Schools, clinics and small shops wash their floors every day, often with one cleaner for the whole building. They need a compact floor scrubbing robot that wets, scrubs and dries hard indoor floors by itself, goes back to its dock to charge, and can be pushed by hand when it has to be. It is sold from a cleaning-equipment catalogue, so staff without training must be able to empty it, rinse it and change its worn parts without tools.

The robot works among people, furniture and stairs, at 5 to 40 °C, in water with mild detergent. It must stop at floor edges and when it touches something. One press of a stop button must halt all motion, and nothing may restart without a reset. IEC 60335 applies. With a dead battery, one person must still be able to roll it away.

It is a middle-priced product, and cost matters at every step. The maker builds cleaning machines in small series, 1,000 of these a year. Large tools must last the product's whole life, and a few fitters assemble by hand.

| Target or limit | Value |
|---|---|
| Scrubbed width | at least 360 mm |
| Width | at most 560 mm |
| Length and height, push handle out of use | at most 600 and 700 mm |
| Grip height when pushed | 750 to 1,000 mm |
| Mass without water (two people lift it) | at most 50 kg |
| Clean water; waste water | 10 litres each |
| Washing time per charge, gentlest setting | 5 h |
| Travel speed | at least 0.7 m/s |
| Ramps between rooms | 1 in 8 |
| Load pressed down on the grip | 250 N |
| Touch on the base that stops it | under 50 N |
| Push with a dead battery, level floor | under 80 N |
| Existing dock | 29.2 V, 10 A; two contacts 30 mm apart, one above the other, centred 250 ± 3 mm above the floor |

## Design

## The loads behind the brief

A user may refill the clean tank without emptying the waste tank. The clean tank holds 11.3 litres at its full mark, so at the mass limit the drive then moves 50 + 11.3 + 10 = 71.3 kg. A 1 in 8 ramp pulls back with 71.3 × 9.81 × 0.124 = 87 N. I design for 0.8 m/s, to have some speed in hand.

## Four choices that shape the robot

| Choice | Taken | Rejected, and why |
|---|---|---|
| Wheels | Each drive wheel shares a rocking arm with a rear castor | Fixed wheels between four castors: at the foot of the ramp they hang 11 mm in the air |
| Wiping | Squeegee ahead of the wheels | Squeegee at the tail: the tyres must grip a wet floor |
| Water | Clean tank on top, waste tank behind, battery in front | Tanks in the base: wheels, lifts and lidar fill it to 199 mm |
| Touch sensing | The whole base shell floats | A front strip: the robot turns on the spot and also touches with its sides |

## Keeping six wheels on the floor

The arms pivot 45 mm behind the axle and 87 mm ahead of the castor's swivel. Weight alone loads them, without springs. At the ramp's foot the front castors stand 28.6 mm high, 273 mm ahead of the pivots, so the body pitches 6° against the arms. Their stops allow 7°.

Dry and at work, I estimate 95 N on each tyre. Climbing with roller and squeegee lifted then asks a friction of at most 42 × 9.81 × 0.124 / 190 = 0.27, and (51 + 40) / 190 = 0.48 while they drag.

## Scrub, wipe, then roll

The 60 × 400 mm roller runs with its underside moving forward. It carries grit up the hood's front wall and throws it into a tray behind. The squeegee follows 67 mm back, and its 436 mm blades overlap the roller by 18 mm at each end. Roller, tray and squeegee all leave through the left door, held by thumb screws. The door's knob has a finger bar 8 mm high, because a flush knob would need a coin. New blades are supplied clamped in a spare holder; bare ones would cost less, but need a hex key.

Two springs of 11 N and about 3 kg of weight press the roller down with 22 + 29 = 51 N; I reckon with 55 N. Its carriage slides on two rods in sleeves 60 mm long. At 28 N of drag the sleeve ends carry 3.4 times that, so friction is 0.2 × 95 = 19 N and the carriage still follows the floor.

Each lift is an eccentric with 15 mm throw. It raises the roller 22 mm and the squeegee 20 mm, and lets both sink 8 mm for hollows and wear. A self-locking worm drives it, so a raised unit needs no current.

## What each drive must give

| Axis | Needs | Has |
|---|---|---|
| Wheel, 150 mm | (87 + 40 of drag + 14 of rolling, at 2%) / 2 × 0.075 = 5.3 N m | 5 N m rated, 12 peak; brake 8 |
| Roller, 750 rpm | 55 × 0.5 × 0.03 = 0.8 N m | 1.2 N m through a 1:1 belt |
| Lift cams | about 75 N × 0.015 = 1.1 N m | 3.5 N m |

A tyre carries about 160 N with both tanks full, 30 mm outside its arm. That is 4.8 N m, or 51 MPa at the thread root of the M12 axle. The roller turns on two sealed stainless bearings at each end, behind a lip seal.

## Water, air and the tank that comes out

The clean tank's body is 176 mm tall, so that 10.0 litres lie between its low and full marks; 31 mm less would leave 7.8. Clean water runs through strainer, pump and valve to eight nozzles in the roller hood. The fan draws air through the waste tank, so dirty water rises from the squeegee and drops there. A float shuts the port at about 10 litres.

The tank slides out backwards. Its two ports push onto fixed tubes through lip seals, so no hose is undone. Ramps on its lid run in under the head and press the gasket. Pleats and ribs stiffen the tank against the fan's 15 kPa.

## A skin that feels a touch

The base shell slides 2.5 mm between chassis and deck, centred by four foam rings. A switch on each side opens after 1 mm. The shell's foot stands 2.8 mm outside the tier above, so it still leads at full travel. The tank catch's paddle ends 1.5 mm inside the pressed shell. If it were 6 mm longer, it would reach 2 mm past the free shell, and a wall could press it before the shell feels the touch.

The front drop sensors see the floor about 245 mm ahead of the castors. With 25 mm lost to reaction, a stop from 0.8 m/s asks 1.45 m/s², or a friction of 0.32 when dry.

Within 1 m of anything that lidar or sonars see and the map doesn't show, the controller holds the robot to 0.3 m/s. Its 71 kg then strike with 71 × 0.3² / 2 = 3 J; at 0.8 m/s it would be 23 J.

## Handle, stop and dead battery

The raised grip stands 109 mm behind the arm pivots. With 98 N of waste water 49 mm behind them, and roller and squeegee lifted, the nose rises only at (125 × 294 − 98 × 49) / 109 = 293 N on the grip. A raked handle, with its grip 294 mm behind them, would lift the dry robot's nose at 125 N. If the battery dies at work, roller and blades stay down and bear part of the nose. The front castors then carry only 80 N, and leave the floor at (80 × 273 − 98 × 49) / 109 = 156 N. After 8 × 273 / 211 = 10 mm the roller hangs from its cam, but the tilt has carried the grip back by 870 × 10 / 273 = 32 mm, and the nose holds only to (125 × 294 − 98 × 49 − 25 × 144) / (109 + 32) = 201 N or less, as the robot's own weight tilts back too. On a ramp the grip stands 870 × 0.124 = 108 mm further back, and even with both units lifted the nose rises at 147 N or less. Both misses stay open: the grip must come forward, or the nose gain weight. A warning on the lid isn't in the model yet, and would be no cure. Folded, the handle lies round the head, 6 mm behind the pressed shell and above the head camera's view.

The handle locks every 45° through eight teeth in each pivot button. The folded grip has the longest lever: there 250 N gives 250 × 0.36 / 2 = 45 N m a side, about 23 MPa on the teeth if all share it. Steel cheeks take this load to the frame, not the plastic head.

The stop button opens the contactor and the lifts' supply, and springs close the wheel brakes. A knob behind the service door draws the brakes off by cable when there is no power.

## Making a thousand a year

| Pieces | Material | Process |
|---|---|---|
| Shells, deck, doors, waste tank, covers | ABS | injection moulded, mostly 3 mm walls with draft |
| Visor, light ring | PC | injection moulded |
| Squeegee holder and guide, cams, knuckles, grips | PA6-GF30 | injection moulded |
| Buttons, tank catch; guide sleeves | acetal | moulded; turned |
| Debris tray; clean tank | PP; HDPE | injection moulded; rotomoulded |
| Chassis, head plate, shelf, carriages, squeegee arm | 5052-H32 | laser-cut, some bent |
| Column; cheeks, board panel | DC01, powder-coated; galvanised steel | laser-cut and bent |
| Wheel arms, yokes, clamp strips | stainless 304 | laser-cut, some bent |
| Handle, riser | stainless 304 | bent tube |
| Roller hood | 6063-T6 | extruded, sawn, drilled |
| Posts, housings, hubs; rods, shafts | 6061-T6; stainless 303 | turned |
| Blades, flaps; gaskets | natural rubber; foam | die-cut |
| Skirts, caps | EPDM | pressed |

Eighteen screws join the deck to the chassis, up to 521 mm apart. Moulded holes scatter by about 0.2%, or 1.0 mm, and the holes allow 0.5. So the deck's holes are cored small and drilled in one jig after the moulding has shrunk. The head shell's eight holes can scatter by 0.8 mm. They are 5 mm wide and allow 1.0; at 4.5 mm some shells would need easing.

Motors, battery, sensors, pump, fan, castors and roller brush are bought. Pre-hardened steel will do for the large moulds: good for some 500,000 shots, they outlast the product at 1,000 a year.

## Leads, assembly and service

Cables climb the column, and the leads to wheels and lifts have slack. Each kind of plug on the driver, converter and computer has its own size and key.

Assembly runs upward: chassis with arms, base shell, roller and squeegee units, deck, column, battery, head, then front shell and top. The waste tank goes in last, followed by its catch. The front shell's screws are reached through the head's floor, so the battery comes out forward with the head in place.

## Check against the brief

| Target | Verdict |
|---|---|
| Scrubbed width | met: 400 mm |
| Width | met: 519 mm over the door knobs |
| Length, height folded | met: 496 and 661 mm |
| Grip height | met: 906 mm |
| Mass | about 42 kg estimated; to be weighed |
| Water | clean met: 12.5 litres to the shoulder; a refill ends at the full mark, 16 mm lower, with 11.3, and the pump stops at the low mark with 1.25 left, about 0.35 of it below the outlet, so 10.0 can be used; waste shut-off point to be tested |
| 5 h | missed by a minute: 25.6 × 36 / 185 W = 4.98 h, with no reserve for ageing |
| Speed | met: 0.8 m/s |
| Ramp | swing met; rated torque missed, 5.3 against 5 N m, with roller and squeegee down: the controller must lift them on ramps, which leaves 3.8; wet grip to be tested |
| 250 N on grip | met on a level floor with roller and squeegee lifted, where the nose stays down to 293 N; missed with the roller left down (at most 201 N) and on a ramp (at most 147 N); tube met, folded: about 85 MPa, at most 170 if pressed at one end, against 205 for 304; teeth not shown: 23 MPa, or up to 46, against about 65 for acetal, so how they share the load must be worked out; cheeks to be tested |
| Touch under 50 N | about 35 N estimated; to be tested. Above the base no switch feels a touch, and a table edge can meet the head first: the upper tiers need switches, or proof that the sensors stop the robot short |
| Dead push | (55 + 25) × 0.5 + 14 of rolling = 54 N; to be tested |
| Dock | height and spacing met: studs 30 mm apart, their tips centred at 251 mm; these stand 4 and 10 mm behind the shell's foot, so the buyer must say whether the dock's contacts reach them |
| Care without tools | met: the doors open by finger bars, roller, tray and squeegee by thumb screws, and new blades come clamped in their holder; a finger's hold on the tank catch to be tested |
| Floor edges, stop and reset, 5 to 40 °C, detergent, IEC 60335 | to be tested |
| Cost | not costed; parts, tools and labour must be priced before release |

Weak spots I accept, must watch or cure in the steps below:

- The raised grip stands 44 mm ahead of the robot's tail, so whoever pushes has to take short steps.
- At the pump's full 200 mL/min the clean water lasts 50 minutes. Flat out, at 290 W, the battery lasts 3.2 h.
- 60 mm along a wall stays unscrubbed, 8 of it because of the knobs' finger bars.
- As the handle folds, its grip passes the light ring at 10 mm and its legs at 4 mm, where a finger can be pinched. The gaps must grow to 25 mm or be guarded before release.
- The shell senses a blow but hardly cushions it.
- The open lid over the filler stands 43 mm into the grip's path, so it must be shut before the handle is folded or raised.
- The tank catch's paddle is short; a trial must show that a finger works it under the tank's edge.

## Next steps

The model that follows has none of these changes yet. All hold up its release: 2 because the brief asks for it, the others for safety.

1. Put a soft band round the shell. Tests must set its thickness, and show whether 0.3 m/s is slow enough near people. The band adds width, and must not keep the charging studs from the dock.
2. Fit a battery of 5 × 185 / (25.6 × 0.8) = 45.2, so 46 Ah, which still gives 5 h when aged to 80%. It weighs about 2 kg more and needs room, so the units and leads round it have to be laid out afresh.
3. Bring the raised grip forward or add weight to the nose, until 250 N on the grip lifts it neither on a ramp nor with the roller left down.
4. Widen the gaps that the folding handle passes to 25 mm, or guard them.
5. Give the upper tiers touch switches, or prove that the sensors stop the robot short of a table edge.

design.py (build123d, millimetres) builds the pieces and their assembly, and ends with product, the parts list, where each made piece names the folder of its shop programs. Its other words: bodies: what moves as one, the first standing still; joins: how the copies of a body hold; joints: a tree, each at 0 in the pose drawn; flexible: thin and springy; stops: copies that meet at the end of a range; couples: gears, screws, belts and cables; followers: pushed along until they touch; rolls: how it runs on the floor; springs: their two ends; cables: drawn only; order: each copy with the way it comes from, and how far; show: about six seconds of the product at work; along: threaded on before the wire is fixed; slings: cloth or cord fast to two bodies; in_place: wound, tied or threaded where it sits; carries: the load of its use; yearly: how many are made in a year; spec: the ratings, loads, sizes and flows of such a product; turn: leaves its place by turning; drives: what moves each axis; tools: tool points with their payload. Part 1 of 6:

FILE: design.py
"""Compact floor scrubbing robot. x to its right, y forward, z up; the origin lies on the floor under the middle of the base."""
from functools import cache
from math import acos, asin, atan2, cos, degrees, hypot, pi, radians, sin, sqrt, tan

from build123d import *


SIDES = (1, -1)  # right, left
X, Y, Z = Vector(1, 0, 0), Vector(0, 1, 0), Vector(0, 0, 1)
FAR = 900  # beyond everything, for cuts that run right through

# Stock
THIN, SHEET, PLATE, THICK = 1.52, 1.9, 3.04, 4.76
WALL, DRAFT, FINE_DRAFT = 3, 1, 0.6  # mouldings
CLEAR = {3: 3.4, 4: 4.5, 5: 5.5, 6: 6.6}  # clearance holes
CLINCH_HOLE = {3: 4.2, 4: 5.4, 5: 6.4}
PILOT = {2.9: 2.3, 3.5: 2.8}  # for tapping screws
SPRING_PIN, HINGE_PIN, HINGE_PIN_HOLE, DOWEL_HOLE = 3, 3, 2.95, 3.969  # a solid 3 mm pin is pressed into plastic, a 4 mm dowel into a 5/32 hole

# The skin: every tier has straight sides of 2 x STRAIGHT between quarter circles, and is given by its half width
STRAIGHT = 80
BASE_Z0, DECK_Z, BASE_HALF = 22, 168, 248
TANK_Z0, FRONT_Z0, TANK_Z1, MID_Z1, MID_HALF, MID_SLOPE = 184, 201, 426, 430, 196, 0.2
SEAM_Y, SEAM_GAP, SEAM_LEAN = -13, 0.8, 0.01
NECK_HALF = 189
HEAD_Z1, HEAD_HALF, HEAD_SLOPE = 620, 200.43, 0.03
VISOR_Y, VISOR_Z0, VISOR_Z1, VISOR_WALL = -11, 457, HEAD_Z1 - 0.2, 3.5
RING_HALF, TOP_Z, TOP_HALF = 202.5, 644, 183
SKIRT_Z0, SKIRT_Z1 = 5, 34
SILL_Y0, SILL_Y1, SILL_Z = 32.5, 146, 26  # squeegee, tray and roller leave between the door's two sills
NECK_VENTS, NECK_VENT_D, NECK_VENT_PITCH, NECK_VENT_Z, WING_NOTCH = 19, 2.5, 8, 432.8, (20, 4)

# Outside features
DOOR_X, DOOR_Y0, DOOR_SHOULDER, DOOR_R, KNOB_Y, KNOB_Z, KNOB_D, KNOB_BAR = 251.5, 26, 66, 40, 110, 60, 50, 8
LATCH_X, LATCH_W, LATCH_L, KNOB_STEM, DOOR_GATE_Y, FRICTION_WASHER = 237.8, 12, 44, 10, 60, 3
GUIDE_X, GUIDE_W, GUIDE_Y, GUIDE_L, GUIDE_Z1, GUIDE_PITCH = 231, 20, -10, 78, 191, 90
CRADLE_HALF, RAIL_X, RAIL_FOOT, RAIL_FOOT_L, RAIL_Y0 = 222, 40, 50, 14, -234
CRADLE_VENTS, CRADLE_VENT_Z = (118, 132, 146, 160, 174), 176
CATCH_Y, CATCH_Z, CATCH_W, CATCH_SWING, PADDLE_L = -228, 179.5, 28, 8.5, 14  # the paddle ends inside the pressed base shell
DECK_HOLES, DECK_HOLE = [(150, 180), (90, 180)], 9
CATCH_SPRING_Y, CATCH_SEAT_Z, HOOK_Y = -202, 174, -192
GRIP_ANGLE, GRIP_R, GRIP_W, GRIP_Z0, GRIP_PLATE_H = -22, 100, 80, 348, 47
GRIP_SCREWS = [(s * 28.5, down) for s in SIDES for down in (-12, -32)]
NOTCH_W = 72
SERVICE_Y1, SERVICE_Z1, FINGER_Z, FINGER_H = 104, 409, 303, 38
MAGNETS = [(22, 330), (22, 392), (88, 384)]
HOOD_ROOT, HOOD_LIP = (197, 106, 361, 415), (229, 62, 385, 391)  # y, half width, lower and upper edge
HOOD_SLOT_Z, HOOD_SLOT, HOOD_BLEND = 377, (80, 9), 8
STUD_Z, STUD_PITCH, STUD_D, STUD_H, STUD_L, CONTACT_PLATE = 249, 30, 11, 7, 21, (56, 24, 2)
STUD_SQUARE, STUD_NECK_D, STUD_NECK_L, TERMINAL_T, TERMINAL_L, SPRING_WASHER = 7, 9, CONTACT_PLATE[2] + WALL, 0.8, 21, (11.8, 6.1, 1.6)  # the stud's square neck and the stack behind it
SONAR, SONAR_BODY, SONAR_Z, SONAR_Y, FRONT_SONAR_Z = (47, 28), (40, 22), 479, -50, 350
VENT_Y, VENT_Z, VENT_PITCH, VENT = -56, 563, 8, (36, 4)
REFILL_Z, REFILL_COVER, REFILL_HOLE, REFILL_D, REFILL_LUGS = 552, (82, 52, 4), 36, 30, 20
WINDOW_Z, WINDOW = 554, (100, 32)
SCREEN_Y, SCREEN, SCREEN_EARS, SCREEN_BOSS = 126, (164, 92), (186, 70), 8
SCREEN_BACK = WALL + SCREEN_BOSS + 1.5
SCREEN_R, SCREEN_GASKET, SCREEN_SEAT = 2, (0.5, 5, 3.18), 2.3  # inner and outer edge from the glass, free thickness; the bosses squeeze it by 28%
STOP_AT, STOP_TOP = (-138, 136), 661
LID_SEAM_Y, LID_PIN_Y, LID_PIN_Z, LID_SLOT_Y, LID_SLOT = 55, 47, 639, -161, (86, 5)
LID_SWING, CORD_X, LID_POST_Y, WELL_POST_Y, POST_H = 108, 85, -145, -125, 6.5  # the cord that stops the lid
LID_SEAT, LID_NECK = 3.2, 2.6  # the lid snaps over its pins

# Handle
PIVOT_Y, PIVOT_Z, HANDLE_X, HANDLE_D, HANDLE_WALL, HANDLE_R = -133, 546, 218, 23.812, 1.2, 100
LEG_1, LEG_1_ANGLE, LEG_2, LEG_2_ANGLE, HANDLE_FOLD = 120, 53.5, 264, 90, 90  # steep, so that a load on the grip doesn't lift the nose
BOSS_X, BOSS_D, BOSS_BLEND, KNUCKLE_D, KNUCKLE_X1, BUTTON_RINGS = 202.5, 57, 6, 50, 233, (7, 14, 21)
SOCKET_W, SOCKET_L, SOCKET_BORE, TUBE_START, CROSS_SCREW_R, BUTTON_D, BUTTON_X1 = 30, 62, 24, 24.5, 52, 30, 234
HUB_D, HUB_X1, HUB_BORE, HUB_PCD, PLUG_D, PLUG_L = 44, 211.7, 24, 34, 21.2, 40
KNUCKLE_X0, KNUCKLE_WAIST, STOP_SCREW_X, STOP_SEAT_R, STOP_SLOT = 161, 200, 174.5, 21, 9  # a screw in the hub runs in a closed slot of the knuckle
DRAG_RING, DRAG_RING_X, DRAG_GROOVE = (40, 2.5), 190, (40.4, 3.3)  # an O-ring seals the pivot and drags on the freed handle
LOBES, LOBE_D, LOBE_X0, LOBE_X1, BUTTON_TRAVEL, FLUTE_RELIEF = 8, 5.556, 205.5, 218, 6.7, 0.5

# Frame
CHASSIS_Z1, CHASSIS_HALF, FLANGE_HALF, DECK_SCREW_HALF = 161, 236, 216, 230
CHASSIS_Z0, DECK_Z0 = CHASSIS_Z1 - THICK, DECK_Z - WALL
SPOKE_Y, SPOKE_W, ACCESS_D = 77, 26, 10
# The base shell is the bumper. Its flange slides between chassis and deck, four foam rings centre it, and a switch on each side opens after 1 mm, at about 35 N
BUMP_TRAVEL, FLANGE_Z1, RIM_Z, DECK_BOSS, BUMP_RING = 2.5, DECK_Z0 - 0.4, DECK_Z - 0.5, 10, (22, 3.5)
BUMP_SWITCHES, BUMP_SWITCH_HALF, PLUNGER_DROP = [(-90, -62), (0, 0), (90, 62), (180, 44)], 225, 9  # right, front, left, rear: turn from the front, and place along that side
DECK_FEET, EAR_T = [(38, -128), (70, -64), (150, -64)], 4
DECK_STOCK = 0.7  # a side: the deck's screw holes are cored smaller, then drilled in one jig to the chassis's pattern
COLUMN_X, COLUMN_Y0, COLUMN_Y1, COLUMN_FOOT = 180, -62, 40, 24
SHELF_POST_L, SHELF_Y0 = 40, -5
SHELF_Z0 = CHASSIS_Z1 + SHELF_POST_L
SHELF_Z1 = SHELF_Z0 + PLATE
PANEL_Y, PANEL_W, PANEL_TOE_Y = 121.6, 230, 180
HEAD_PLATE_Z1, HEAD_PLATE_HALF = MID_Z1 + THICK, 185
HEAD_Z0 = HEAD_PLATE_Z1 + WALL
HEAD_FLOOR_Z = HEAD_Z0 + WALL
HEAD_RIBS, HEAD_RIB_L, HEAD_GATE_D = (-99, 0, 99), 250, 8
CHEEK_X, CHEEK_Y0, CHEEK_Y1, CHEEK_FOOT = 156, -112, 40, 22
CAMERA_BRACKET_Y, CAMERA_BRACKET_W = 166, 160

# Running gear
WHEEL_X, WHEEL_Y, WHEEL_D, WHEEL_W, AXLE_D, AXLE_FLATS = 190, -50, 150, 46, 12, 10  # the tyres run behind the squeegee, on the wiped floor
WHEEL_Z = WHEEL_D / 2
# Each wheel shares a rocking arm with a rear castor, so that weight alone loads them: dry and at work each tyre bears 95 N, each rear castor 32 and each front one 40
ARM_X, ARM_W, ARM_ROD_Y, ARM_Z0, ARM_PIN_D, ARM_SWING, STOP_D = 140, 40.6, -150, 64, 10, 7, 15.9  # the swing takes foot and crest of an 8 degree ramp
ARM_PIVOT_Y, ARM_PIVOT_Z = -95, 36  # low, so that a tyre's pull takes little of its load
TYRE_POCKET_Y, TYRE_POCKET_D, TYRE_POCKET_DEPTH = -56, 44, 2  # under the chassis: a tyre rises into it when its arm's tail hangs
HANGER, HANGER_Z0, HANGER_PITCH = (31.75, 25.4), 26, 18
CASTORS, CASTOR_D, CASTOR_H, CASTOR_TRAIL = [(s * x, y) for x, y in ((105, 196), (ARM_X, -182)) for s in SIDES], 45, 62, 17.5
FRONT_CASTORS, REAR_CASTORS, COUPLING_L = CASTORS[:2], CASTORS[2:], 30
ARM_Z1 = CASTOR_H + COUPLING_L + PLATE
POST_D, POST_FLANGE, POST_PILOT, POST_PCD = 19, (38.1, 12), (12, 4), 29

# Depths of blind holes
POST_THREAD, HANGER_THREAD, ROD_THREAD, ROD_SOCKET, HOUSING_THREAD, HUB_THREAD, HOOD_THREADS = 21, 15, 16, 1.5, 8, 11, (12, 11)

# Lifts. Each is laid out with its motor toward -y; the roller's about the line of its two rods, the squeegee's turned across its arm
ROD_X, ROD_D, ROD_SEAT, ROD_Z0, ROD_CLIP_Z, ROD_GROOVE = 100, 9.525, 9.6, 61, 63, 7
ROLLER_LIFT_Y, SQUEEGEE_LIFT_AT, LIFT, DIP = 52, (-5, -122), 22, 8  # the cams let go DIP below the floor: room for bending, wear and hollows
THROW = (LIFT + DIP) / 2
CARRIAGE_Z0, CARRIAGE_W, CARRIAGE_BACK = 78, 232, -16
CARRIAGE_Z1 = CARRIAGE_Z0 + PLATE
SLEEVE_D, SLEEVE_Z0, SLEEVE_FLANGE, SLEEVE_TOP, SLEEVE_BORE, SLEEVE_GROOVE = 16, 72.5, (22, 3), 133, 9.7, 15.2
CAM_Z, CAM_R, CAM_W, CAM_SEAT, YOKE_SPAN, YOKE_W, YOKE_SCREW_X = 116, 22, 12, 6, 84, 18, 57
YOKE_ROOF, YOKE_HALF = CAM_Z + CAM_R - THROW + DIP, YOKE_SCREW_X + 8
LIFT_BRACKET_Y, LIFT_FLANGE, LIFT_SWITCH, LIFT_SWITCH_TIP = -22, 45, (54, 103.5), PLATE + 1.8
GEARBOX_HOLES = [(x, s * 15) for x in (-35, 13) for s in SIDES]

# Roller. Its underside runs forward: it carries grit up the hood's front wall and throws it over its top into the tray
ROLLER_Y, ROLLER_D, ROLLER_L, CORE_D, CORE_FLOAT = 116, 60, 400, 40, 1.5
ROLLER_Z = ROLLER_D / 2
HOOD_X, HOOD_Y0, HOOD_Y1, HOOD_Z0, HOOD_WALL, HOOD_BACK = 203, 67, 152, 10, 2.5, 1.6
PORTS, PORT_Z, RAIL_Z, RAIL_W, SPRAY_Y, NOZZLES, NOZZLE_PITCH = (84, 126), 72, 66.5, 10, 147, 8, 50
TRAY_WALL, TRAY_PLAY, TRAY_Z0, TRAY_FRONT, TRAY_KNEE, TRAY_LIP, TRAY_GRIP, TRAY_DRAINS = 1.7, 0.3, 14.5, 84.8, 36, (93, 52), 26, 17  # it holds 0.2 litres
TRAY_END_PLAY = 1.5  # room for the long moulding to grow in warm water
TRAY_Y0, TRAY_HALF, TRAY_Z1 = HOOD_Y0 + HOOD_BACK + TRAY_PLAY, HOOD_X - TRAY_END_PLAY, CARRIAGE_Z0 - HOOD_WALL - TRAY_PLAY
HOUSING_D, HOUSING_L, HOUSING_PCD, BEARING, BEARING_SEAT, SEAL = 34, 30, 27, (10, 19, 5), 18.99, (12, 18, 4)
INNER_BEARING_X, SHAFT_X0, SHAFT_X1, SHAFT_COLLAR, DOG_X, SPACER, SPACER_L = 181, 155, 227.5, 12, 163, (12.7, 10.1), 5.9
OUTER_BEARING_X = INNER_BEARING_X + BEARING[2] + 2 * SPACER_L
BELT_PITCH, BELT_TEETH, BELT_W, PULLEY_TEETH, BELT_SETTING = 3, 78, 9, 26, 3
PULLEY_X, PULLEY_R, PULLEY_FACE = OUTER_BEARING_X + BEARING[2] + SPACER_L, PULLEY_TEETH * BELT_PITCH / (2 * pi), BELT_W + 3
PULLEY_L = SHAFT_X1 - PULLEY_X
SET_SCREW_Z, SET_SCREW_SEAT = (PULLEY_FACE + PULLEY_L) / 2, (4.2, 1)
BELT_CENTRES = (BELT_TEETH - PULLEY_TEETH) * BELT_PITCH / 2
MOTOR_Z, MOTOR_HOLES, MOTOR_SHAFT, GEARHEAD_L, MOTOR_L = ROLLER_Z + BELT_CENTRES, 31, 8, 38, 100  # NEMA 17 face
GUARD_W, GUARD_WALL, GUARD_EARS = 42, 1.8, [(s * 27, 12) for s in SIDES]

# Squeegee: a cassette that slides out through the left door, in a guide that rocks on the tip of a sprung arm
SQUEEGEE_Y, HOLDER_HALF, HOLDER_W, HOLDER_Z0, HOLDER_Z1, HOLDER_FLANGE, HOLDER_TAB_X, LOCK_X = 49, 215, 20, 12, 32.5, (26, 2.5), -240, -204
BLADE_T, BLADE_H, STRIP_H, BLADE_SCREW_Z, BLADE_SCREW_PITCH, BLADE_NOTCHES, BLADE_NOTCH, FLAP_T, FLAP_Z0 = 2, 27, 14, 20.5, 76, 11, (6, 8), 3, 1
BLADE_HALF, BLADE_SCREWS = HOLDER_HALF + FLAP_T, [(k - 2.5) * BLADE_SCREW_PITCH for k in range(6)]
TRACK_W, TRACK_HALF, TRACK_Z0, TRACK_PLAY, LIPS, LIP = 31.6, 221, 27.2, 0.3, (46, 125, 204), (20, 2.9)
TRACK_Z1, TRACK_BACK = HOLDER_Z1 + WALL, SQUEEGEE_Y - TRACK_W / 2
THROAT, THROAT_R, THROAT_SEAL, THROAT_SEAT, SPIGOT_Z, SPIGOT_Y, SPIGOT_BORE = (28, 14), 4, (4.5, 3.18), 2.3, 46, 8, 18  # the seal's width and free thickness
ROCK_X, ROCK_Z, ROCK, SHOULDER, ROCK_SLOT = 76, 41, 1.5, (6, 3.5), (12, 7)  # it rocks ROCK degrees each way, until a shoulder screw meets the top of its slot
GAUGE_AT, GAUGE_SIZE, GAUGE_EAR = (112, 10), 0.5, 31  # two castors of half the size meet the floor when the blades have bent over by about 45 degrees
SQUEEGEE_PIVOT_Y, SQUEEGEE_ARM_Z0, SQUEEGEE_ARM_Z1, SQUEEGEE_UP, SQUEEGEE_POST_L, SQUEEGEE_ROD = -208, 20, 46, 4.4, 70, (30, 16)
SQUEEGEE_DOWN = round(degrees(DIP / (SQUEEGEE_Y - SQUEEGEE_PIVOT_Y)), 1)
SQUEEGEE_PLATE_Z0 = SQUEEGEE_ARM_Z0 + PLATE + SQUEEGEE_POST_L
SQUEEGEE_PLATE_Z1, YOKE_RISE = SQUEEGEE_PLATE_Z0 + PLATE, SQUEEGEE_PLATE_Z0 - CARRIAGE_Z0

# Water and air
TANK_FRONT_Y, TANK_DECK_Z, TANK_MOUTH, TANK_MOUTH_R, TANK_MOUTH_Y = -66, 419, (240, 80), 30, -130
GASKET, GASKET_GROOVE = (0.5, 6.5, 6.35), 0.7  # softest sponge, 14 kPa: inner and outer edge from the mouth, free thickness; the head squeezes it by a quarter, the suction further
PLEATS, PLEAT_DEPTH, SKIDS = (-130, 0, 130), 14, (-100, 0, 100)
FLOOR_LEDGE, FLOOR_LAP, GLUE_GAP, FLOOR_RIBS, FLOOR_RIB_H, WALL_RIBS, WALL_RIB_H = 1.5, 8, 0.3, (26, 62, 100, 160), 18, (-88, -44, 0, 44, 88), 13
GUTTER_Y, RIB_RAMP, BUNG_Y, BUNG_HOLE = -98, 30, -102, 22  # the ribs run out into a gutter along the front, which leads to the drain
DUCT_D, DUCT_WALL, PORT_D, DUCT_END_Y = 22.225, 1, 28, -92
RISER_X, RISER_Y, RISER_Z0, RISER_Z1, RISER_R, FAN_AT = 62, -19, 140, 394, 38, (-70, 382)
RISER_CORNERS = [(0, RISER_Y, RISER_Z0), (0, RISER_Y, RISER_Z1), (0, DUCT_END_Y, RISER_Z1)]
CLEAN_Y, CLEAN_SIZE, CLEAN_R, CLEAN_Z1, CLEAN_CROWN = -32, (300, 280), 90, 617, 1.3
FILLER_Y, FILLER_D, FILLER_BORE, FILLER_Z1, OUTLET_AT, OUTLET_HOLE, REFILL_BORE = -60, 60, 44, 631, (115, -35), 12, 22
FILLER_GASKET, BARB_D, TUBE_D = (76, 61, 4.5), 4.4, 6  # the water line is 4 x 6 polyurethane tube
DRAIN_AT, DRAIN_SPIGOT, DRAIN_D, HEAD_DRAIN_AT, BASE_DRAIN_AT, DRAIN_HOLE = (-166, 48), (8, 5, 12), 10, (-134, 100), (-78, -46), 16  # spills leave the filler's well by a hose

# Electrics
BATTERY, BATTERY_Y = (250, 120, 180), 58
LIDAR_Y, BOARD, BOARD_Z, BOARD_STANDOFF = 185, (200, 100, 1.6), 345, 8
BOARD_HOLES = [(x, y) for x in (-95, 0, 95) for y in (-45, 45)]
LIDAR_LEAD_AT, LIDAR_LEAD_HOLE = (0, PANEL_Y + 24), 16
HEAD_CABLE_HOLES = [(s * 98, 136) for s in SIDES]
EXHAUST_AT, SIDE_HOLE_AT, HEAD_HOLE, BASE_HOLE = (24, -30), (142, -26), 24, 32
BASE_CABLE_HOLES = [*[(x, -22) for x in (102, -54, -102)], EXHAUST_AT]
# Each kind of lead has a plug of its own size and key: width, height, place of the key, rating
PLUGS = {"Power plug": (20, 9, 0, "25.6 V 50 A"), "Wheel plug": (18, 8, -5, "30 A, with encoder and brake"), "Outlet plug": (14, 8, 4, "25.6 V 8 A, with CAN"), "Bus plug": (8, 6, -2, "CAN"),
         "Camera plug": (12, 5, 0, "USB"), "Screen plug": (14, 5, -4, "12 V, with video"), "Lidar plug": (11, 7, 3, "12 V, with Ethernet"), "Speaker plug": (7, 5, 2, "2 A"),
         "Supply plug": (13, 7, -3, "12 V 10 A"), "Converter plug": (16, 7, 5, "25.6 V 10 A")}
SOCKETS = {  # on each unit: the lead, its plug and the socket's place
    "Wheel driver": {"supply": ("Power plug", -62, -38), "right wheel": ("Wheel plug", -34, -38), "roller": ("Outlet plug", -10, -38), "CAN": ("Bus plug", 12, -38),
                     "left wheel": ("Wheel plug", 36, -38), "fan": ("Outlet plug", 62, -38)},
    "Converter": {"in": ("Converter plug", -16, -21), "out": ("Supply plug", 16, -21)},
    "Computer": {"left speaker": ("Speaker plug", -45, 33), "screen": ("Screen plug", -15, 33), "head camera": ("Camera plug", 15, 33), "right speaker": ("Speaker plug", 45, 33),
                 "CAN": ("Bus plug", -45, -33), "lidar": ("Lidar plug", -15, -33), "supply": ("Supply plug", 15, -33), "floor camera": ("Camera plug", 45, -33)}}
BOARD_SOCKETS = {"right front drop": (-80, -42), "dock": (-60, -41), "supply": (-38, -41), "coil": (-14, -42), "converter": (36, -41), "left front drop": (76, -42),
                 "tank in": (93, -33), "waste full": (93, -21), "CAN": (93, -9), "roller lift": (93, 9), "left rear drop": (93, 28),
                 "valve": (-93, -33), "pump": (-93, -22), "battery": (-93, -10), "squeegee lift": (-93, 9), "right rear drop": (-93, 28),
                 "clean full": (-78, 42), "clean low": (-64, 42), "rear sonar": (-50, 42), "right sonar": (-36, 42), "front sonar": (-20, 42),
                 "computer": (14, 42), "light": (28, 42), "stop": (44, 42), "left sonar": (62, 42), "right track drop": (11, -42), "left track drop": (23, -42), "bumper": (62, -42)}
# The front drop sensors look out through the lidar's slot, and meet the floor 245 ahead of the castors: a stop from 0.8 m/s takes 185 on a wet floor.
# Two look straight down on the tyres' tracks, 220 ahead of the axle, and find an edge that the robot closes on at a flat angle.
# The rear ones look straight down 57 behind the castors; the robot reverses at 0.3 m/s at most, and stops in 40.
FRONT_DROP_X, FRONT_DROP_UP, FRONT_DROP_TILT, REAR_DROP_AT, TRACK_DROP_AT, TRACK_DROP_TURN = 80, 30, 45, (90, -222), (192, 170), -50


def base_half(z):
    return BASE_HALF - (z - BASE_Z0) * tan(radians(DRAFT))


def mid_half(z):
    return MID_HALF + (MID_Z1 - z) * MID_SLOPE


def head_half(z):
    return HEAD_HALF - (HEAD_Z1 - z) * HEAD_SLOPE


def polar(r, angle):
    return r * cos(radians(angle)), r * sin(radians(angle))


def on_corners(half, angles):
    """Points on the plan's corner arcs, right and left; positive angles lie in front."""
    return [(s * (STRAIGHT + x), y + (STRAIGHT if y > 0 else -STRAIGHT)) for s in SIDES for x, y in (polar(half - STRAIGHT, a) for a in angles)]


def both(*points):
    return [(s * x, *rest) for s in SIDES for x, *rest in points]


def grid(w, h, x=0, y=0):
    return both((x + w / 2, y + h / 2), (x + w / 2, y - h / 2))


def lift_frames():
    return [Pos(0, ROLLER_LIFT_Y), Pos(*SQUEEGEE_LIFT_AT) * Rot(0, 0, 90)]


def on_lift(k, *points):
    """Points of a lift's own plan, in the robot's."""
    return [tuple((lift_frames()[k] * Pos(*point)).position)[:2] for point in points]


def cam_angle(rise=0, tilt=0):
    """How far from its lowest point a cam bears on a yoke that stands higher by rise and is tilted with the squeegee's arm."""
    (c, s), reach = polar(1, tilt), SQUEEGEE_LIFT_AT[1] - SQUEEGEE_PIVOT_Y
    return degrees(acos(((CAM_Z - ARM_PIVOT_Z) * c - reach * s + CAM_R + ARM_PIVOT_Z - YOKE_ROOF - rise) / THROW)) - tilt


def web_height(y, z, angle):
    """How high a wheel arm's level face at z passes y when the arm has swung."""
    return ARM_PIVOT_Z + (z - ARM_PIVOT_Z) / cos(radians(angle)) + (y - ARM_PIVOT_Y) * tan(radians(angle))


# Hole patterns that two pieces share
BUMP_RINGS = on_corners(DECK_SCREW_HALF, (52, -65))
DECK_SCREWS = BUMP_RINGS + on_corners(DECK_SCREW_HALF, (15, 75, -25))
GUIDE_SCREWS = both(*[(GUIDE_X, GUIDE_Y + s * GUIDE_PITCH / 2) for s in SIDES])
LIDAR_SCREWS = grid(54, 36, y=LIDAR_Y)
COLUMN_SCREWS = both(*[(COLUMN_X + 14, y) for y in (-28, 1, 30)])
COLUMN_TOP_SCREWS = both((COLUMN_X - 13, -44), (COLUMN_X - 13, 8))
SHELF_POSTS = both((160, 8), (160, 112))
BATTERY_SCREWS = grid(BATTERY[0] + 34, 40, y=BATTERY_Y + 20)
PANEL_FOOT_SCREWS, PANEL_TOP_SCREWS = both((106, PANEL_Y + 16)), both((105, PANEL_Y - 14))
CHEEK_BOLTS, CHEEK_SCREWS = both((CHEEK_X - 12, -40), (CHEEK_X - 12, 26)), both((CHEEK_X - 12, -100))
BOARD_SCREWS = [(x, BOARD_Z + y) for x, y in BOARD_HOLES]
COVER_SCREWS = both((CHEEK_X + 15, -85), (CHEEK_X + 15, 28))
HEAD_SCREWS = on_corners(178, (25, 65, -25, -65))
FRONT_SCREWS = on_corners(158, (20, 70)) + both((160, 58))
RING_SCREWS = on_corners(192.5, (15, 75, -15, -75))
CAMERA_BRACKET_SCREWS = both((71, CAMERA_BRACKET_Y - 15))
HANGERS = [*both((ARM_X, ARM_PIVOT_Y)), (0, SQUEEGEE_PIVOT_Y)]
HANGER_SCREWS = [(x + s * HANGER_PITCH / 2, y) for x, y in HANGERS for s in SIDES]
POST_HOLES = [polar(POST_PCD / 2, 30 + 120 * k) for k in range(3)]
POST_SCREWS = [(x + u, y + v) for x, y in FRONT_CASTORS for u, v in POST_HOLES]
ARM_RODS, TYRE_POCKETS = both((ARM_X, ARM_ROD_Y)), both((WHEEL_X, TYRE_POCKET_Y))
LIFT_RODS = both((ROD_X, ROLLER_LIFT_Y))
RODS = ARM_RODS + LIFT_RODS + on_lift(1, SQUEEGEE_ROD)
LIFT_BRACKET_HOLES = [(x, LIFT_BRACKET_Y - LIFT_FLANGE + 7) for x in (-30, 38)]  # beyond the motor, so that a key reaches them from below
LIFT_BRACKET_SCREWS = on_lift(0, *LIFT_BRACKET_HOLES) + on_lift(1, *LIFT_BRACKET_HOLES)
YOKE_HOLES = both((YOKE_SCREW_X, CARRIAGE_BACK + YOKE_W / 2))
HOOD_SCREWS = both((90, PORTS[0]), (50, PORTS[1]))
HOUSING_HOLES = [polar(HOUSING_PCD / 2, 90 + 120 * k) for k in range(3)]
HUB_HOLES = [polar(HUB_PCD / 2, 45 + 90 * k) for k in range(4)]
SQUEEGEE_POSTS = on_lift(1, *YOKE_HOLES)
# Units that are screwed under the chassis from below, z down. A switch's plunger points along -y
CLIFFS = [Pos(s * x, y, CHASSIS_Z0) * Rot(0, 0, s * turn) * Rot(180, 0, 0) for (x, y), turn in ((REAR_DROP_AT, 0), (TRACK_DROP_AT, TRACK_DROP_TURN)) for s in SIDES]
BUMPS = [Rot(0, 0, turn) * Pos(along, BUMP_SWITCH_HALF, CHASSIS_Z0) * Rot(180, 0, 0) for turn, along in BUMP_SWITCHES]

# Bought units that are screwed on from behind: place on their wall (across, up) and pitch of their two M4 holes
ON_COLUMN = {"Fan housing": (*FAN_AT, 64), "Wheel driver": (-70, 250, 136), "Pump": (OUTLET_AT[0], 300, 30),
             "Water valve": (OUTLET_AT[0], 226, 30), "Riser clip": (RISER_X, 250, 16), "Level sensor": (-158, 355, 26), "Tank sensor": (-158, 320, 26)}
TANK_SENSORS = ("Level sensor", "Tank sensor")  # the waste tank is full; it is in place
CLEAN_LEVELS = [(-2, z, ON_COLUMN["Level sensor"][2]) for z in (461, 598)]  # on the right cheek: the clean tank's empty and full marks
ON_PANEL = {"Converter": (-60, 250, 62), "Contactor": (18, 250, 40), "Fuse holder": (78, 250, 22)}
ON_CAMERA_BRACKET = {"Computer": (0, 495, 100), "Head camera": (0, WINDOW_Z, 45)}  # the camera's are M3
ON_COLUMN_SIDE = {"Main switch": (12, 362, 34), "Brake release": (12, 304, 44), "Strainer": (10, 250, 44)}  # knobs and bowl stand out behind the service door, the wet one lowest
SPEAKER_AT, DROP_PITCH, BOWL_D, NOSE_D = (VENT_Y, 560, 44), 28, 30, 12
PITCH = {name: unit[2] for name, unit in {**ON_COLUMN, **ON_PANEL, **ON_CAMERA_BRACKET, **ON_COLUMN_SIDE, "Speaker": SPEAKER_AT, "Drop sensor": (0, 0, DROP_PITCH)}.items()}


def unit_holes(*units):
    return [(x + s * pitch / 2, z) for x, z, pitch in units for s in SIDES]


def ear_holes(places):
    return [tuple((place * Pos(s * DROP_PITCH / 2, 0)).position)[:2] for place in places for s in SIDES]


# ---------------------------------------------------------------- features

def at(origin, normal=Z, x_dir=None):
    normal = Vector(normal).normalized()
    return Location(Plane(origin, x_dir or (Y if abs(normal.X) > 0.9 else X), normal))


def cut(*tools):
    add(list(tools), mode=Mode.SUBTRACT)


def keep(tool):
    add(tool, mode=Mode.INTERSECT)


def outline(*corners):
    """A face in XY through corners (x, y) or (x, y, radius)."""
    face = Face(Wire.make_polygon([c[:2] for c in corners]))
    face = face if face.normal_at().Z > 0 else Face(Wire.make_polygon([c[:2] for c in corners[::-1]]))
    for x, y, radius in (c for c in corners if len(c) > 2):
        face = face.fillet_2d(radius, [face.vertices().sort_by_distance((x, y, 0))[0]])
    return face


def rounded(w, h, r=0, x=0, y=0):
    """A rectangle with corner radius r; a slot if r is half its height."""
    with BuildSketch() as sketch:
        with Locations((x, y)):
            SlotOverall(w, h) if 2 * r == h else RectangleRounded(w, h, r) if r else Rectangle(w, h)
    return sketch.face()


def disc(d, x=0, y=0):
    return Pos(x, y) * Face(Wire.make_circle(d / 2))


def plan(half):
    return rounded(2 * half, 2 * half, half - STRAIGHT)


def prism(face, z0, z1, draft=0, on=Plane.XY):
    """The face drawn from z0 to z1 over a plane, narrowing by the draft on its way."""
    if not draft:
        return on * Solid.extrude(Pos(0, 0, z0) * face, (0, 0, z1 - z0))
    return on * Solid.extrude_taper(Pos(0, 0, z0) * (face if z1 > z0 else -face), (0, 0, z1 - z0), draft)


def block(x0=-FAR, x1=FAR, y0=-FAR, y1=FAR, z0=-FAR, z1=FAR):
    return Solid.make_box(abs(x1 - x0), abs(y1 - y0), abs(z1 - z0), Plane((min(x0, x1), min(y0, y1), min(z0, z1))))


def pin(d, z0, z1, x=0, y=0, draft=0, on=Plane.XY):
    """A round boss or hole from z0 to z1 over a plane."""
    foot, length = Plane((x, y, z0), X, Z if z1 > z0 else -Z), abs(z1 - z0)
    return on * (Solid.make_cone(d / 2, d / 2 - length * tan(radians(draft)), length, foot) if draft else Solid.make_cylinder(d / 2, length, foot))


def pins(d, z0, z1, points, draft=0, on=Plane.XY):
    return [pin(d, z0, z1, x, y, draft, on) for x, y in points]


def drill(d, points, z0=-FAR, z1=FAR, on=Plane.XY):
    cut(*pins(d, z0, z1, points, on=on))


def countersink(d, points, z, on=Plane.XY):
    """For an ISO 10642 head, flush at z."""
    cut(*[on * Pos(x, y, z) * turned((0, 0), (2.24 * d, 0), (d, -0.62 * d), (0, -0.62 * d)) for x, y in points])


def turned(*profile):
    """A body of revolution about z through corners (diameter, z) or (diameter, z, radius)."""
    return Solid.revolve(Plane.XZ * outline(*[(d / 2, *rest) for d, *rest in profile]), 360, Axis.Z)


def tube(d, bore, z0, z1):
    return turned((bore, z0), (d, z0), (d, z1), (bore, z1))


def hoop(*profile, straight=(STRAIGHT, STRAIGHT)):
    """A section of corners (half width, z) or (half width, z, radius), swept round the plan."""
    face, parts = Plane.XZ * outline(*[(half - straight[0], *rest) for half, *rest in profile]), []
    for k in range(4):
        a, b = straight[::-1] if k % 2 else straight
        parts += [Rot(0, 0, 90 * k) * Pos(a, b) * Solid.revolve(face, 90, Axis.Z), Rot(0, 0, 90 * k) * Pos(a, -b) * Solid.extrude(face, (0, 2 * b, 0))]
    return parts[0].fuse(*parts[1:])


def tier(*profile, straight=(STRAIGHT, STRAIGHT)):
    """The solid inside a profile that runs from bottom to top."""
    (a, b), z0, z1 = straight, profile[0][1], profile[-1][1]
    return hoop((a, z0), *profile, (a, z1), straight=straight).fuse(block(-a, a, -b, b, z0, z1))


@cache
def skin(half, z0, z1, inset=0):
    return tier((half(z0) - inset, z0), (half(z1) - inset, z1))


def folded(t, line, z0, z1, on):
    """Sheet that lies to the left of a line of square bends, each of inner radius t, drawn from z0 to z1 over a plane."""
    points = [Vector(p) for p in line]
    left = [Z.cross((b - a).normalized()) for a, b in zip(points, points[1:])]
    near, far = [line[0]], [tuple(points[0] + left[0] * t)[:2]]
    for p, a, b in zip(points[1:], left, left[1:]):
        inward = a.cross(b).Z > 0
        near.append((p.X, p.Y, 2 * t if inward else t))
        far.append((*tuple(p + (a + b) * t)[:2], t if inward else 2 * t))
    return prism(outline(*near, line[-1], tuple(points[-1] + left[-1] * t)[:2], *far[::-1]), z0, z1, on=on)


def bent_tube(d, wall, radius, *corners):
    with BuildPart() as bent:
        with BuildLine() as path:
            FilletPolyline(*corners, radius=radius)
        with BuildSketch(Plane(corners[0], z_dir=Vector(corners[1]) - Vector(corners[0]))):
            Circle(d / 2)
            Circle(d / 2 - wall, mode=Mode.SUBTRACT)
        sweep(path=path.wire())
    return bent.part


def sector(r0, r1, start, end):
    return Rot(0, 0, start) * Face.revolve(Edge.make_line((r0, 0), (r1, 0)), end - start, Axis.Z)


def hexagon(flats):
    return outline(*[polar(flats / sqrt(3), 60 * k) for k in range(6)])


def flatted(d, flats):
    return disc(d).cut(rounded(d, d, x=(d + flats) / 2), rounded(d, d, x=-(d + flats) / 2)).face()


SIDE, BACK = Plane.YZ, Plane.XZ  # seen from the right: (y, z) over x; seen from behind: (x, z) over -y


def behind(y, z, lean):
    """All behind a cross plane through (y, z) that moves forward by lean for each millimetre down."""
    return prism(outline((-FAR, 0), (y + z * lean, 0), (y + (z - FAR) * lean, FAR), (-FAR, FAR)), -FAR, FAR, on=SIDE)


def on_front(z):
    return at((0, mid_half(z), z), (0, 1, MID_SLOPE))


# ---------------------------------------------------------------- base

def door_outline(inset, z0=BASE_Z0):
    """The roller door from the side: an arch about the knob, and a slope down to its rear shoulder."""
    r, dy, dz = DOOR_R - inset, KNOB_Y - DOOR_Y0, KNOB_Z - DOOR_SHOULDER
    slope = atan2(dz, dy) + asin(DOOR_R / hypot(dy, dz))
    crest = Vector(KNOB_Y - r * sin(slope), KNOB_Z + r * cos(slope))
    with BuildSketch() as sketch:
        with BuildLine():
            Polyline(crest, (DOOR_Y0 + inset, crest.Y - (crest.X - DOOR_Y0 - inset) * tan(slope)), (DOOR_Y0 + inset, z0), (KNOB_Y + r, z0), (KNOB_Y + r, KNOB_Z))
            RadiusArc(crest, (KNOB_Y + r, KNOB_Z), r)
        make_face()
        fillet(sketch.vertices().group_by(Axis.X)[0].sort_by(Axis.Y)[-1], 10 - inset)
    return sketch.face() if sketch.face().normal_at().Z > 0 else -sketch.face()


def door_opening(s):
    sills = [block(y1=SILL_Y0, z1=SKIRT_Z1), block(y0=SILL_Y1, z1=SILL_Z)]  # the door's snap and lug stand on these
    return prism(door_outline(WALL, BASE_Z0 - 1), s * 215, s * 300, on=SIDE).cut(*sills)


def skirt_gap(play=0):
    """Under the left door, where roller and squeegee come out."""
    return block(x1=0, y0=SILL_Y0 + play, y1=KNOB_Y + DOOR_R - WALL - play)


def hook_slot(grow=0):
    return rounded(CATCH_W + 4 + 2 * grow, 12 + 2 * grow, 1 + grow, y=HOOK_Y + 5.5)


def make_base_shell():
    top, play = base_half(RIM_Z), 2 * BUMP_TRAVEL
    with BuildPart() as shell:
        add(hoop((BASE_HALF - WALL, BASE_Z0), (BASE_HALF, BASE_Z0), (top, RIM_Z, 2), (top - WALL, RIM_Z), (top - WALL, FLANGE_Z1), (FLANGE_HALF, FLANGE_Z1),
                 (FLANGE_HALF, CHASSIS_Z1), (base_half(CHASSIS_Z1) - WALL, CHASSIS_Z1)))
        with BuildSketch(Plane.XY.offset(CHASSIS_Z1)):  # spokes that feed the wall and keep it square
            Rectangle(SPOKE_W, 2 * DECK_SCREW_HALF)
            add([rounded(2 * DECK_SCREW_HALF, SPOKE_W + 4, y=SPOKE_Y), rounded(76, 74, 12, y=-194)])
            add([hook_slot(2 + BUMP_TRAVEL), disc(BASE_HOLE + 5 + play, *EXHAUST_AT), rounded(HANGER_PITCH + 12, 12, 6, y=SQUEEGEE_PIVOT_Y)], mode=Mode.SUBTRACT)
        extrude(amount=FLANGE_Z1 - CHASSIS_Z1)
        add(pin(8, FLANGE_Z1, RIM_Z, 0, SPOKE_Y))  # land for the sprue
        cut(*[door_opening(s) for s in SIDES])
        for d, points in ((BUMP_RING[0] - 0.4, BUMP_RINGS), (DECK_BOSS + play, DECK_SCREWS[len(BUMP_RINGS):] + GUIDE_SCREWS)):  # the deck's bosses stand in these, and end the travel
            cut(*pins(d, CHASSIS_Z1, FLANGE_Z1, points, -DRAFT))
    return shell.part


def make_skirt():
    with BuildPart() as skirt:
        add(skin(base_half, SKIRT_Z0, SKIRT_Z1, WALL))
        cut(skin(base_half, SKIRT_Z0, SKIRT_Z1, WALL + 2), door_opening(1), door_opening(-1), skirt_gap())
    return skirt.part


def make_door_skirt():
    """It hangs under the left door by its flange, and closes the gap in the skirt."""
    with BuildPart() as skirt:
        add([skin(base_half, SKIRT_Z0, BASE_Z0, WALL), block(0.5 - DOOR_X, 0, DOOR_Y0, KNOB_Y + DOOR_R, BASE_Z0 - 2, BASE_Z0)])
        cut(skin(base_half, SKIRT_Z0, SKIRT_Z1, WALL + 2))
        keep(skirt_gap(0.5))
    return skirt.part


def cradle(inset):
    """The two raised pads that the waste tank slides on."""
    half, front = CRADLE_HALF - inset, TANK_FRONT_Y - 4 - inset
    with BuildPart() as pads:
        add(tier((half + 0.4, DECK_Z0), (half, TANK_Z0 - inset)))
        keep(behind(front, TANK_Z0, 0.02))
        cut(prism(rounded(2 * (RAIL_X + 0.8 + inset), FAR), TANK_Z0, DECK_Z0, DRAFT), prism(rounded(2 * (RAIL_FOOT + 2 + inset), 60 + 2 * inset, y=RAIL_Y0 - 4), TANK_Z0, DECK_Z0, DRAFT))
    return pads.part


DECK_HALF = base_half(DECK_Z) - WALL - BUMP_TRAVEL - 0.2


def make_deck(drilled=True):
    undersize = 0 if drilled else 2 * DECK_STOCK
    with BuildPart() as deck:
        add(prism(plan(DECK_HALF), DECK_Z0, DECK_Z))
        add(cradle(0))
        cut(cradle(WALL))
        drill(6, both(*[(x, CRADLE_VENT_Z) for x in CRADLE_VENTS]), 170, 240, BACK)
        with BuildSketch(Plane.XY.offset(DECK_Z0)):  # ways for the column's feet, the trunk and the catch's hook
            add([rounded(COLUMN_FOOT + 8, COLUMN_Y1 - COLUMN_Y0 + 2, 3, s * (COLUMN_X + COLUMN_FOOT / 2 - 1), (COLUMN_Y0 + COLUMN_Y1) / 2 + 2) for s in SIDES])
            add([rounded(2 * SIDE_HOLE_AT[0] + 32, 52, 10, y=-28), hook_slot()])
        extrude(amount=WALL, mode=Mode.SUBTRACT)
        for d, points in ((DECK_BOSS + 0.1, DECK_SCREWS + GUIDE_SCREWS), (8, LIDAR_SCREWS), (4, both(*DECK_FEET))):  # it stands on the chassis, clear of the base shell
            add(pins(d, DECK_Z0, CHASSIS_Z1, points, DRAFT))
        cut(*pins(ACCESS_D, DECK_Z0, TANK_Z0, RODS + HANGER_SCREWS, -DRAFT))  # for a key
        drill(CLEAR[4] - undersize, DECK_SCREWS + GUIDE_SCREWS)
        if drilled:
            countersink(4, DECK_SCREWS, DECK_Z)
        drill(CLEAR[3] - undersize, LIDAR_SCREWS)
        drill(11, SHELF_POSTS)
        drill(DECK_HOLE, both(*DECK_HOLES))
        drill(8.4 + 2 * BUMP_TRAVEL, [(0, SPOKE_Y)])
    return deck.part


def make_tank_guide():
    height = GUIDE_Z1 - DECK_Z
    with BuildPart() as guide:
        add(prism(rounded(GUIDE_W, GUIDE_L, 4), 0, height, DRAFT))
        fillet(guide.edges().group_by(Axis.Z)[-1], 2)
        add(prism(rounded(GUIDE_W - 6, GUIDE_PITCH + 12, 5), 0, WALL))
        cut(prism(rounded(GUIDE_W - 5, GUIDE_L - 5, 2), 0, height - 2.5, DRAFT))
        drill(CLEAR[4], [(0, s * GUIDE_PITCH / 2) for s in SIDES])
    return guide.part

def make_right_door():
    knob, floor, inside = (KNOB_Y, KNOB_Z), DOOR_X - WALL, DOOR_Y0 + WALL + 0.15
    with BuildPart() as door:
        add(prism(door_outline(0), DOOR_X, 228, -FINE_DRAFT, SIDE))
        fillet(door.faces().sort_by(Axis.X)[-1].edges(), 1.5)
        cut(prism(door_outline(WALL, BASE_Z0 + WALL), floor, 220, -FINE_DRAFT, SIDE), skin(base_half, 0, DECK_Z, -0.2))
        add(pin(KNOB_D + 6, floor, floor - WALL, *knob, on=SIDE))
        add(pin(18, floor - WALL, LATCH_X + SHEET + 0.7 * FRICTION_WASHER, *knob, DRAFT, SIDE))
        add(pins(4, floor - WALL, LATCH_X, [(KNOB_Y + LATCH_W / 2 + 2, KNOB_Z + 16), (KNOB_Y - 16, KNOB_Z - LATCH_W / 2 - 2)], FINE_DRAFT, SIDE))  # latch stops
        catch = base_half(KNOB_Z) - WALL - 0.1
        snap = outline((floor, inside), (catch, inside), (catch, inside - 0.95), (catch - 1.5, inside - 0.95), (catch - 4, inside + 0.4), (catch - 4, inside + 1.6), (floor, inside + 1.8))
        add(prism(snap, SKIRT_Z1 + 0.2, KNOB_Z - 2))
        add(prism(rounded(2.6, 12, 0, KNOB_Y + DOOR_R - WALL - 1.35, SILL_Z + 6.2), floor, 232.5, FINE_DRAFT, SIDE))  # lug
        add([block(222, floor, y, y + 2, z0, z1) - skin(base_half, 0, DECK_Z, -0.2)
             for y, z0, z1 in ((inside - 1.5, SKIRT_Z1 + 0.2, KNOB_Z - 2), (KNOB_Y + DOOR_R - WALL - 1, SILL_Z + 0.2, SILL_Z + 12.2))])
        add(block(base_half(BASE_Z0) + 0.2, DOOR_X - 1.5, DOOR_GATE_Y - 4, DOOR_GATE_Y + 4, BASE_Z0 - 0.2, BASE_Z0 + 1))  # land for the gate
        drill(KNOB_D + 1, [knob], floor, DOOR_X, SIDE)
        cut(pin(KNOB_STEM + 0.3, floor, LATCH_X, *knob, FINE_DRAFT, SIDE))
    return door.part


def make_left_door():
    with BuildPart() as door:
        add(make_right_door().mirror(Plane.YZ))
    return door.part


def make_door_knob():
    with BuildPart() as knob:
        add(turned((0, LATCH_X + SHEET), (KNOB_STEM - 0.2, LATCH_X + SHEET), (KNOB_STEM, DOOR_X - WALL), (KNOB_D, DOOR_X - WALL), (KNOB_D, DOOR_X, 0.8), (0, DOOR_X)))
        add(prism(flatted(KNOB_STEM - 0.2, 7), LATCH_X + 0.1, LATCH_X + SHEET))
        ramps = prism(outline((-22, DOOR_X - 1), (22, DOOR_X - 1), (10, DOOR_X + KNOB_BAR, 3), (-10, DOOR_X + KNOB_BAR, 3)), -4, 4, on=BACK)
        add(prism(rounded(KNOB_D, 4), DOOR_X - 1, DOOR_X + KNOB_BAR + 1, DRAFT) & ramps)  # finger bar; its ends slide off what they meet
        cut(pin(PILOT[2.9] + 0.1, LATCH_X, LATCH_X + 10.3, draft=FINE_DRAFT))
    return knob.part


def make_door_latch():
    with BuildPart() as latch:
        with BuildSketch():
            add(rounded(LATCH_W, LATCH_L, 4, y=LATCH_L / 2))
            Circle(9)
            add(flatted(KNOB_STEM, 7.2), mode=Mode.SUBTRACT)
        extrude(amount=SHEET)
    return latch.part


# ---------------------------------------------------------------- middle tier

def hood(inset):
    """The wedge over the downward camera. With an inset, the room in it."""
    (y0, w0, low0, high0), (y1, w1, low1, high1) = HOOD_ROOT, HOOD_LIP
    faces = []
    for y in (y0 - 3 * inset, y1 - 1.4 * inset):
        f = (y - y0) / (y1 - y0)
        w, low, high = w0 + f * (w1 - w0) - 2.2 * inset, low0 + f * (low1 - low0) + 1.25 * inset, high0 + f * (high1 - high0) - 1.25 * inset
        top = w - 0.4 * (high - low)
        faces.append(BACK.offset(-y) * outline((-w, low), (w, low), (top, high), (-top, high)))
    wedge = Solid.make_loft([face.outer_wire() for face in faces], ruled=True)
    return wedge if inset else wedge.fillet(2.5, [e for e in wedge.edges() if e.center().Y > y0 + 1])


def service_opening(gap):
    """The service door's place on the right side, less a gap."""
    y1, z1 = SERVICE_Y1 - gap, SERVICE_Z1 - gap
    return prism(outline((-40, TANK_Z0), (y1 + (z1 - TANK_Z0) * SEAM_LEAN, TANK_Z0), (y1, z1, 5 - gap), (-40, z1)), 150, 300, on=SIDE)


def front_wall():
    wall, flange = WALL * hypot(1, MID_SLOPE), MID_Z1 - WALL
    with BuildPart() as ring:
        add(hoop((mid_half(FRONT_Z0) - wall, FRONT_Z0), (mid_half(FRONT_Z0), FRONT_Z0, 1.5), (MID_HALF, MID_Z1, 2), (150, MID_Z1), (150, flange), (mid_half(flange) - wall, flange)))
        cut(behind(SEAM_Y + SEAM_GAP / 2, MID_Z1, SEAM_LEAN), block(-COLUMN_X - 1, COLUMN_X + 1, y1=COLUMN_Y1 + 2))
    return ring.part


def make_front_shell():
    with BuildPart() as shell:
        add(front_wall())
        add(hood(0) - skin(mid_half, FRONT_Z0, MID_Z1, 1))
        fillet(shell.edges(Select.NEW), HOOD_BLEND)
        cut(hood(WALL), service_opening(0))
        add(pins(8, MID_Z1 - WALL, MID_Z1 - 11, FRONT_SCREWS, DRAFT))
        drill(PILOT[3.5], FRONT_SCREWS, MID_Z1 - 9.2, MID_Z1)
        cut(*front_windows())
        for s in SIDES:  # the studs' necks bear on the sides of these
            middle = (on_front(STUD_Z) * Pos(0, s * STUD_PITCH / 2, -WALL / 2)).position
            cut(prism(rounded(STUD_SQUARE + 0.2, STUD_SQUARE + 1, 0.8, y=middle.Z), 4 - middle.Y, -4 - middle.Y, on=BACK))
    return shell.part


def front_windows():
    return [prism(rounded(w, h, h / 2, y=z), -y, -300, on=BACK) for w, h, z, y in ((*HOOD_SLOT, HOOD_SLOT_Z, 205), (SONAR_BODY[0] + 1, SONAR_BODY[1] + 2, FRONT_SONAR_Z, 204))]


def make_service_door():
    with BuildPart() as door:
        add(front_wall())
        keep(service_opening(SEAM_GAP))
        cut(prism(rounded(20, FINGER_H, 7, SEAM_Y, FINGER_Z), 150, 300, on=SIDE))
        for y, z in MAGNETS:  # sockets for the magnets
            add(pin(13.4, COLUMN_X, mid_half(z) + 2, y, z, -FINE_DRAFT, SIDE) & skin(mid_half, FRONT_Z0, MID_Z1, 1))
            cut(pin(8.6, COLUMN_X, mid_half(z) - 4, y, z, FINE_DRAFT, SIDE), pin(10.1, COLUMN_X, COLUMN_X + 3, y, z, on=SIDE))
    return door.part


def make_contact_plate():
    length, width, t = CONTACT_PLATE
    with BuildPart() as plate:
        add(prism(rounded(length, width, width / 2), 0, t))
        fillet(plate.edges().group_by(Axis.Z)[-1], 1)
        cut(*[prism(rounded(STUD_SQUARE + 0.15, STUD_SQUARE + 0.15, 0.8, s * STUD_PITCH / 2), 0, t) for s in SIDES])
    return plate.part


def make_charging_stud():
    """Its square neck keeps it from turning, and is as long as the plastic is thick: the first nut seats on metal."""
    neck, relief = -STUD_NECK_L, -STUD_NECK_L - 2
    with BuildPart() as stud:
        add(turned((0, -STUD_L), (5, -STUD_L), (6, 0.5 - STUD_L), (6, relief), (4.4, relief), (4.4, neck), (STUD_NECK_D, neck), (STUD_NECK_D, 0), (STUD_D, 0),
                   (STUD_D, STUD_H, STUD_D / 2 - 1), (0, STUD_H)))
        cut(prism(rounded(STUD_D, STUD_D) - rounded(STUD_SQUARE, STUD_SQUARE), neck, 0))
    return stud.part


# ---------------------------------------------------------------- waste tank

def grip_frame(s):
    """On the back wall of a grip's recess, at the tank's top: x across, y up the wall, z outward."""
    x, y = polar(1, GRIP_ANGLE)
    return at((s * (STRAIGHT + GRIP_R * x), GRIP_R * y - STRAIGHT, TANK_Z1), (s * x, y, tan(radians(DRAFT))), (-y, s * x, 0))


def grip_recess(s, grow=0):
    w, bottom = GRIP_W / 2 + grow, GRIP_Z0 - TANK_Z1 - grow
    return prism(outline((0.8 - w, bottom, 2 + grow), (w - 0.8, bottom, 2 + grow), (w + 0.2, 12), (-w - 0.2, 12)), -grow, 60, on=grip_frame(s))


def tank_bay():
    """The room between the tank's wings, where the column stands."""
    ends = [Wire.make_polygon([(s * (mid_half(z) - wing), y + (TANK_Z0 - z) * SEAM_LEAN, z) for s, z in ((1, DECK_Z), (1, MID_Z1), (-1, MID_Z1), (-1, DECK_Z))])
            for y, wing in ((TANK_FRONT_Y, 3.6), (0, 2.4))]
    return Solid.make_loft(ends, ruled=True)


def pleat_section(wall):
    front, back = TANK_FRONT_Y + 10, TANK_FRONT_Y - PLEAT_DEPTH - wall
    return outline(*[(s * (half + 0.6 * wall + (y > back) * wall), y) for s, half, y in ((1, 18, front), (-1, 18, front), (-1, 6, back), (1, 6, back))])


def pleats(wall=0):
    """Grooves that stiffen the tank's front wall against the suction"""
    top = TANK_DECK_Z - WALL + wall
    groove = prism(pleat_section(wall), TANK_Z0 - 1, MID_Z1, -FINE_DRAFT) & prism(outline((-100, 0), (-40, 0), (-40, top + 0.4), (-100, top - 0.6)), -FAR, FAR, on=SIDE)
    return [Pos(x, 0) * groove for x in PLEATS]


def tank_room(wall=WALL):
    return (skin(mid_half, TANK_Z0, TANK_DECK_Z - WALL, wall) & behind(TANK_FRONT_Y - wall, TANK_Z0, SEAM_LEAN)).cut(*pleats(wall))


def floor_seat(play=0):
    """The rebate in the wall's foot, whose ledge the floor stops on. The wall stays full at the gate"""
    return (tank_room(WALL - FLOOR_LEDGE + play) & block(z1=TANK_Z0 + WALL)) - (block(-8 - play, 8 + play, y1=-200) - tank_room(WALL + play))


def wall_ribs():
    """They keep the back wall from caving in under the suction"""
    def section(x, z):
        wall = WALL - mid_half(z)
        return Wire.make_polygon([(x + s * half, wall + out, z) for s, half, out in ((1, 1.35, -1), (1, 0.65, WALL_RIB_H), (-1, 0.65, WALL_RIB_H), (-1, 1.35, -1))])
    return [Solid.make_loft([section(x, z) for z in (TANK_Z0 + WALL + FLOOR_RIB_H + 3, TANK_DECK_Z)], ruled=True) for x in WALL_RIBS]


def tank_well(gap=0):
    rim = mid_half(TANK_Z1) - 2.5 - gap
    return tier((rim - 0.15, TANK_DECK_Z), (rim, TANK_Z1))


def tank_mouth(grow):
    return rounded(TANK_MOUTH[0] + 2 * grow, TANK_MOUTH[1] + 2 * grow, TANK_MOUTH_R + grow, y=TANK_MOUTH_Y)


def make_tank_shell(drilled=True):
    with BuildPart() as shell:
        add(tier((mid_half(TANK_Z0), TANK_Z0), (mid_half(TANK_Z1), TANK_Z1, 1.2)))
        keep(behind(SEAM_Y - SEAM_GAP / 2, MID_Z1, SEAM_LEAN))
        ribs = [prism(outline((x - 3, -40), (x + 3, -40), (x + 3.4, 0), (x - 3.4, 0)), -9.5, 0, on=grip_frame(s)) for s in SIDES for x in (GRIP_SCREWS[0][0], GRIP_SCREWS[-1][0])]
        cut(tank_room().cut(*[grip_recess(s, WALL) for s in SIDES], *ribs, *wall_ribs()), floor_seat())
        cut(tank_bay(), *pleats(), tank_well(), *[grip_recess(s) for s in SIDES])
        cut(prism(rounded(NOTCH_W, 40, y=-MID_HALF), MID_Z1, TANK_DECK_Z, DRAFT), block(y0=GUIDE_Y - GUIDE_L / 2 - 1, z1=GUIDE_Z1 + 0.5))
        cut(block(z0=TANK_Z1 - WING_NOTCH[1]) - behind(SEAM_Y - WING_NOTCH[0], TANK_Z1, 0.05))
        cut(prism(tank_mouth(0), TANK_DECK_Z - WALL, TANK_DECK_Z))
        drill(PORT_D, [(RISER_X, RISER_Z1), FAN_AT], 60, 76, BACK)
        for s in SIDES if drilled else ():
            drill(PILOT[2.9], GRIP_SCREWS, -7.6, 0, grip_frame(s))
    return shell.part
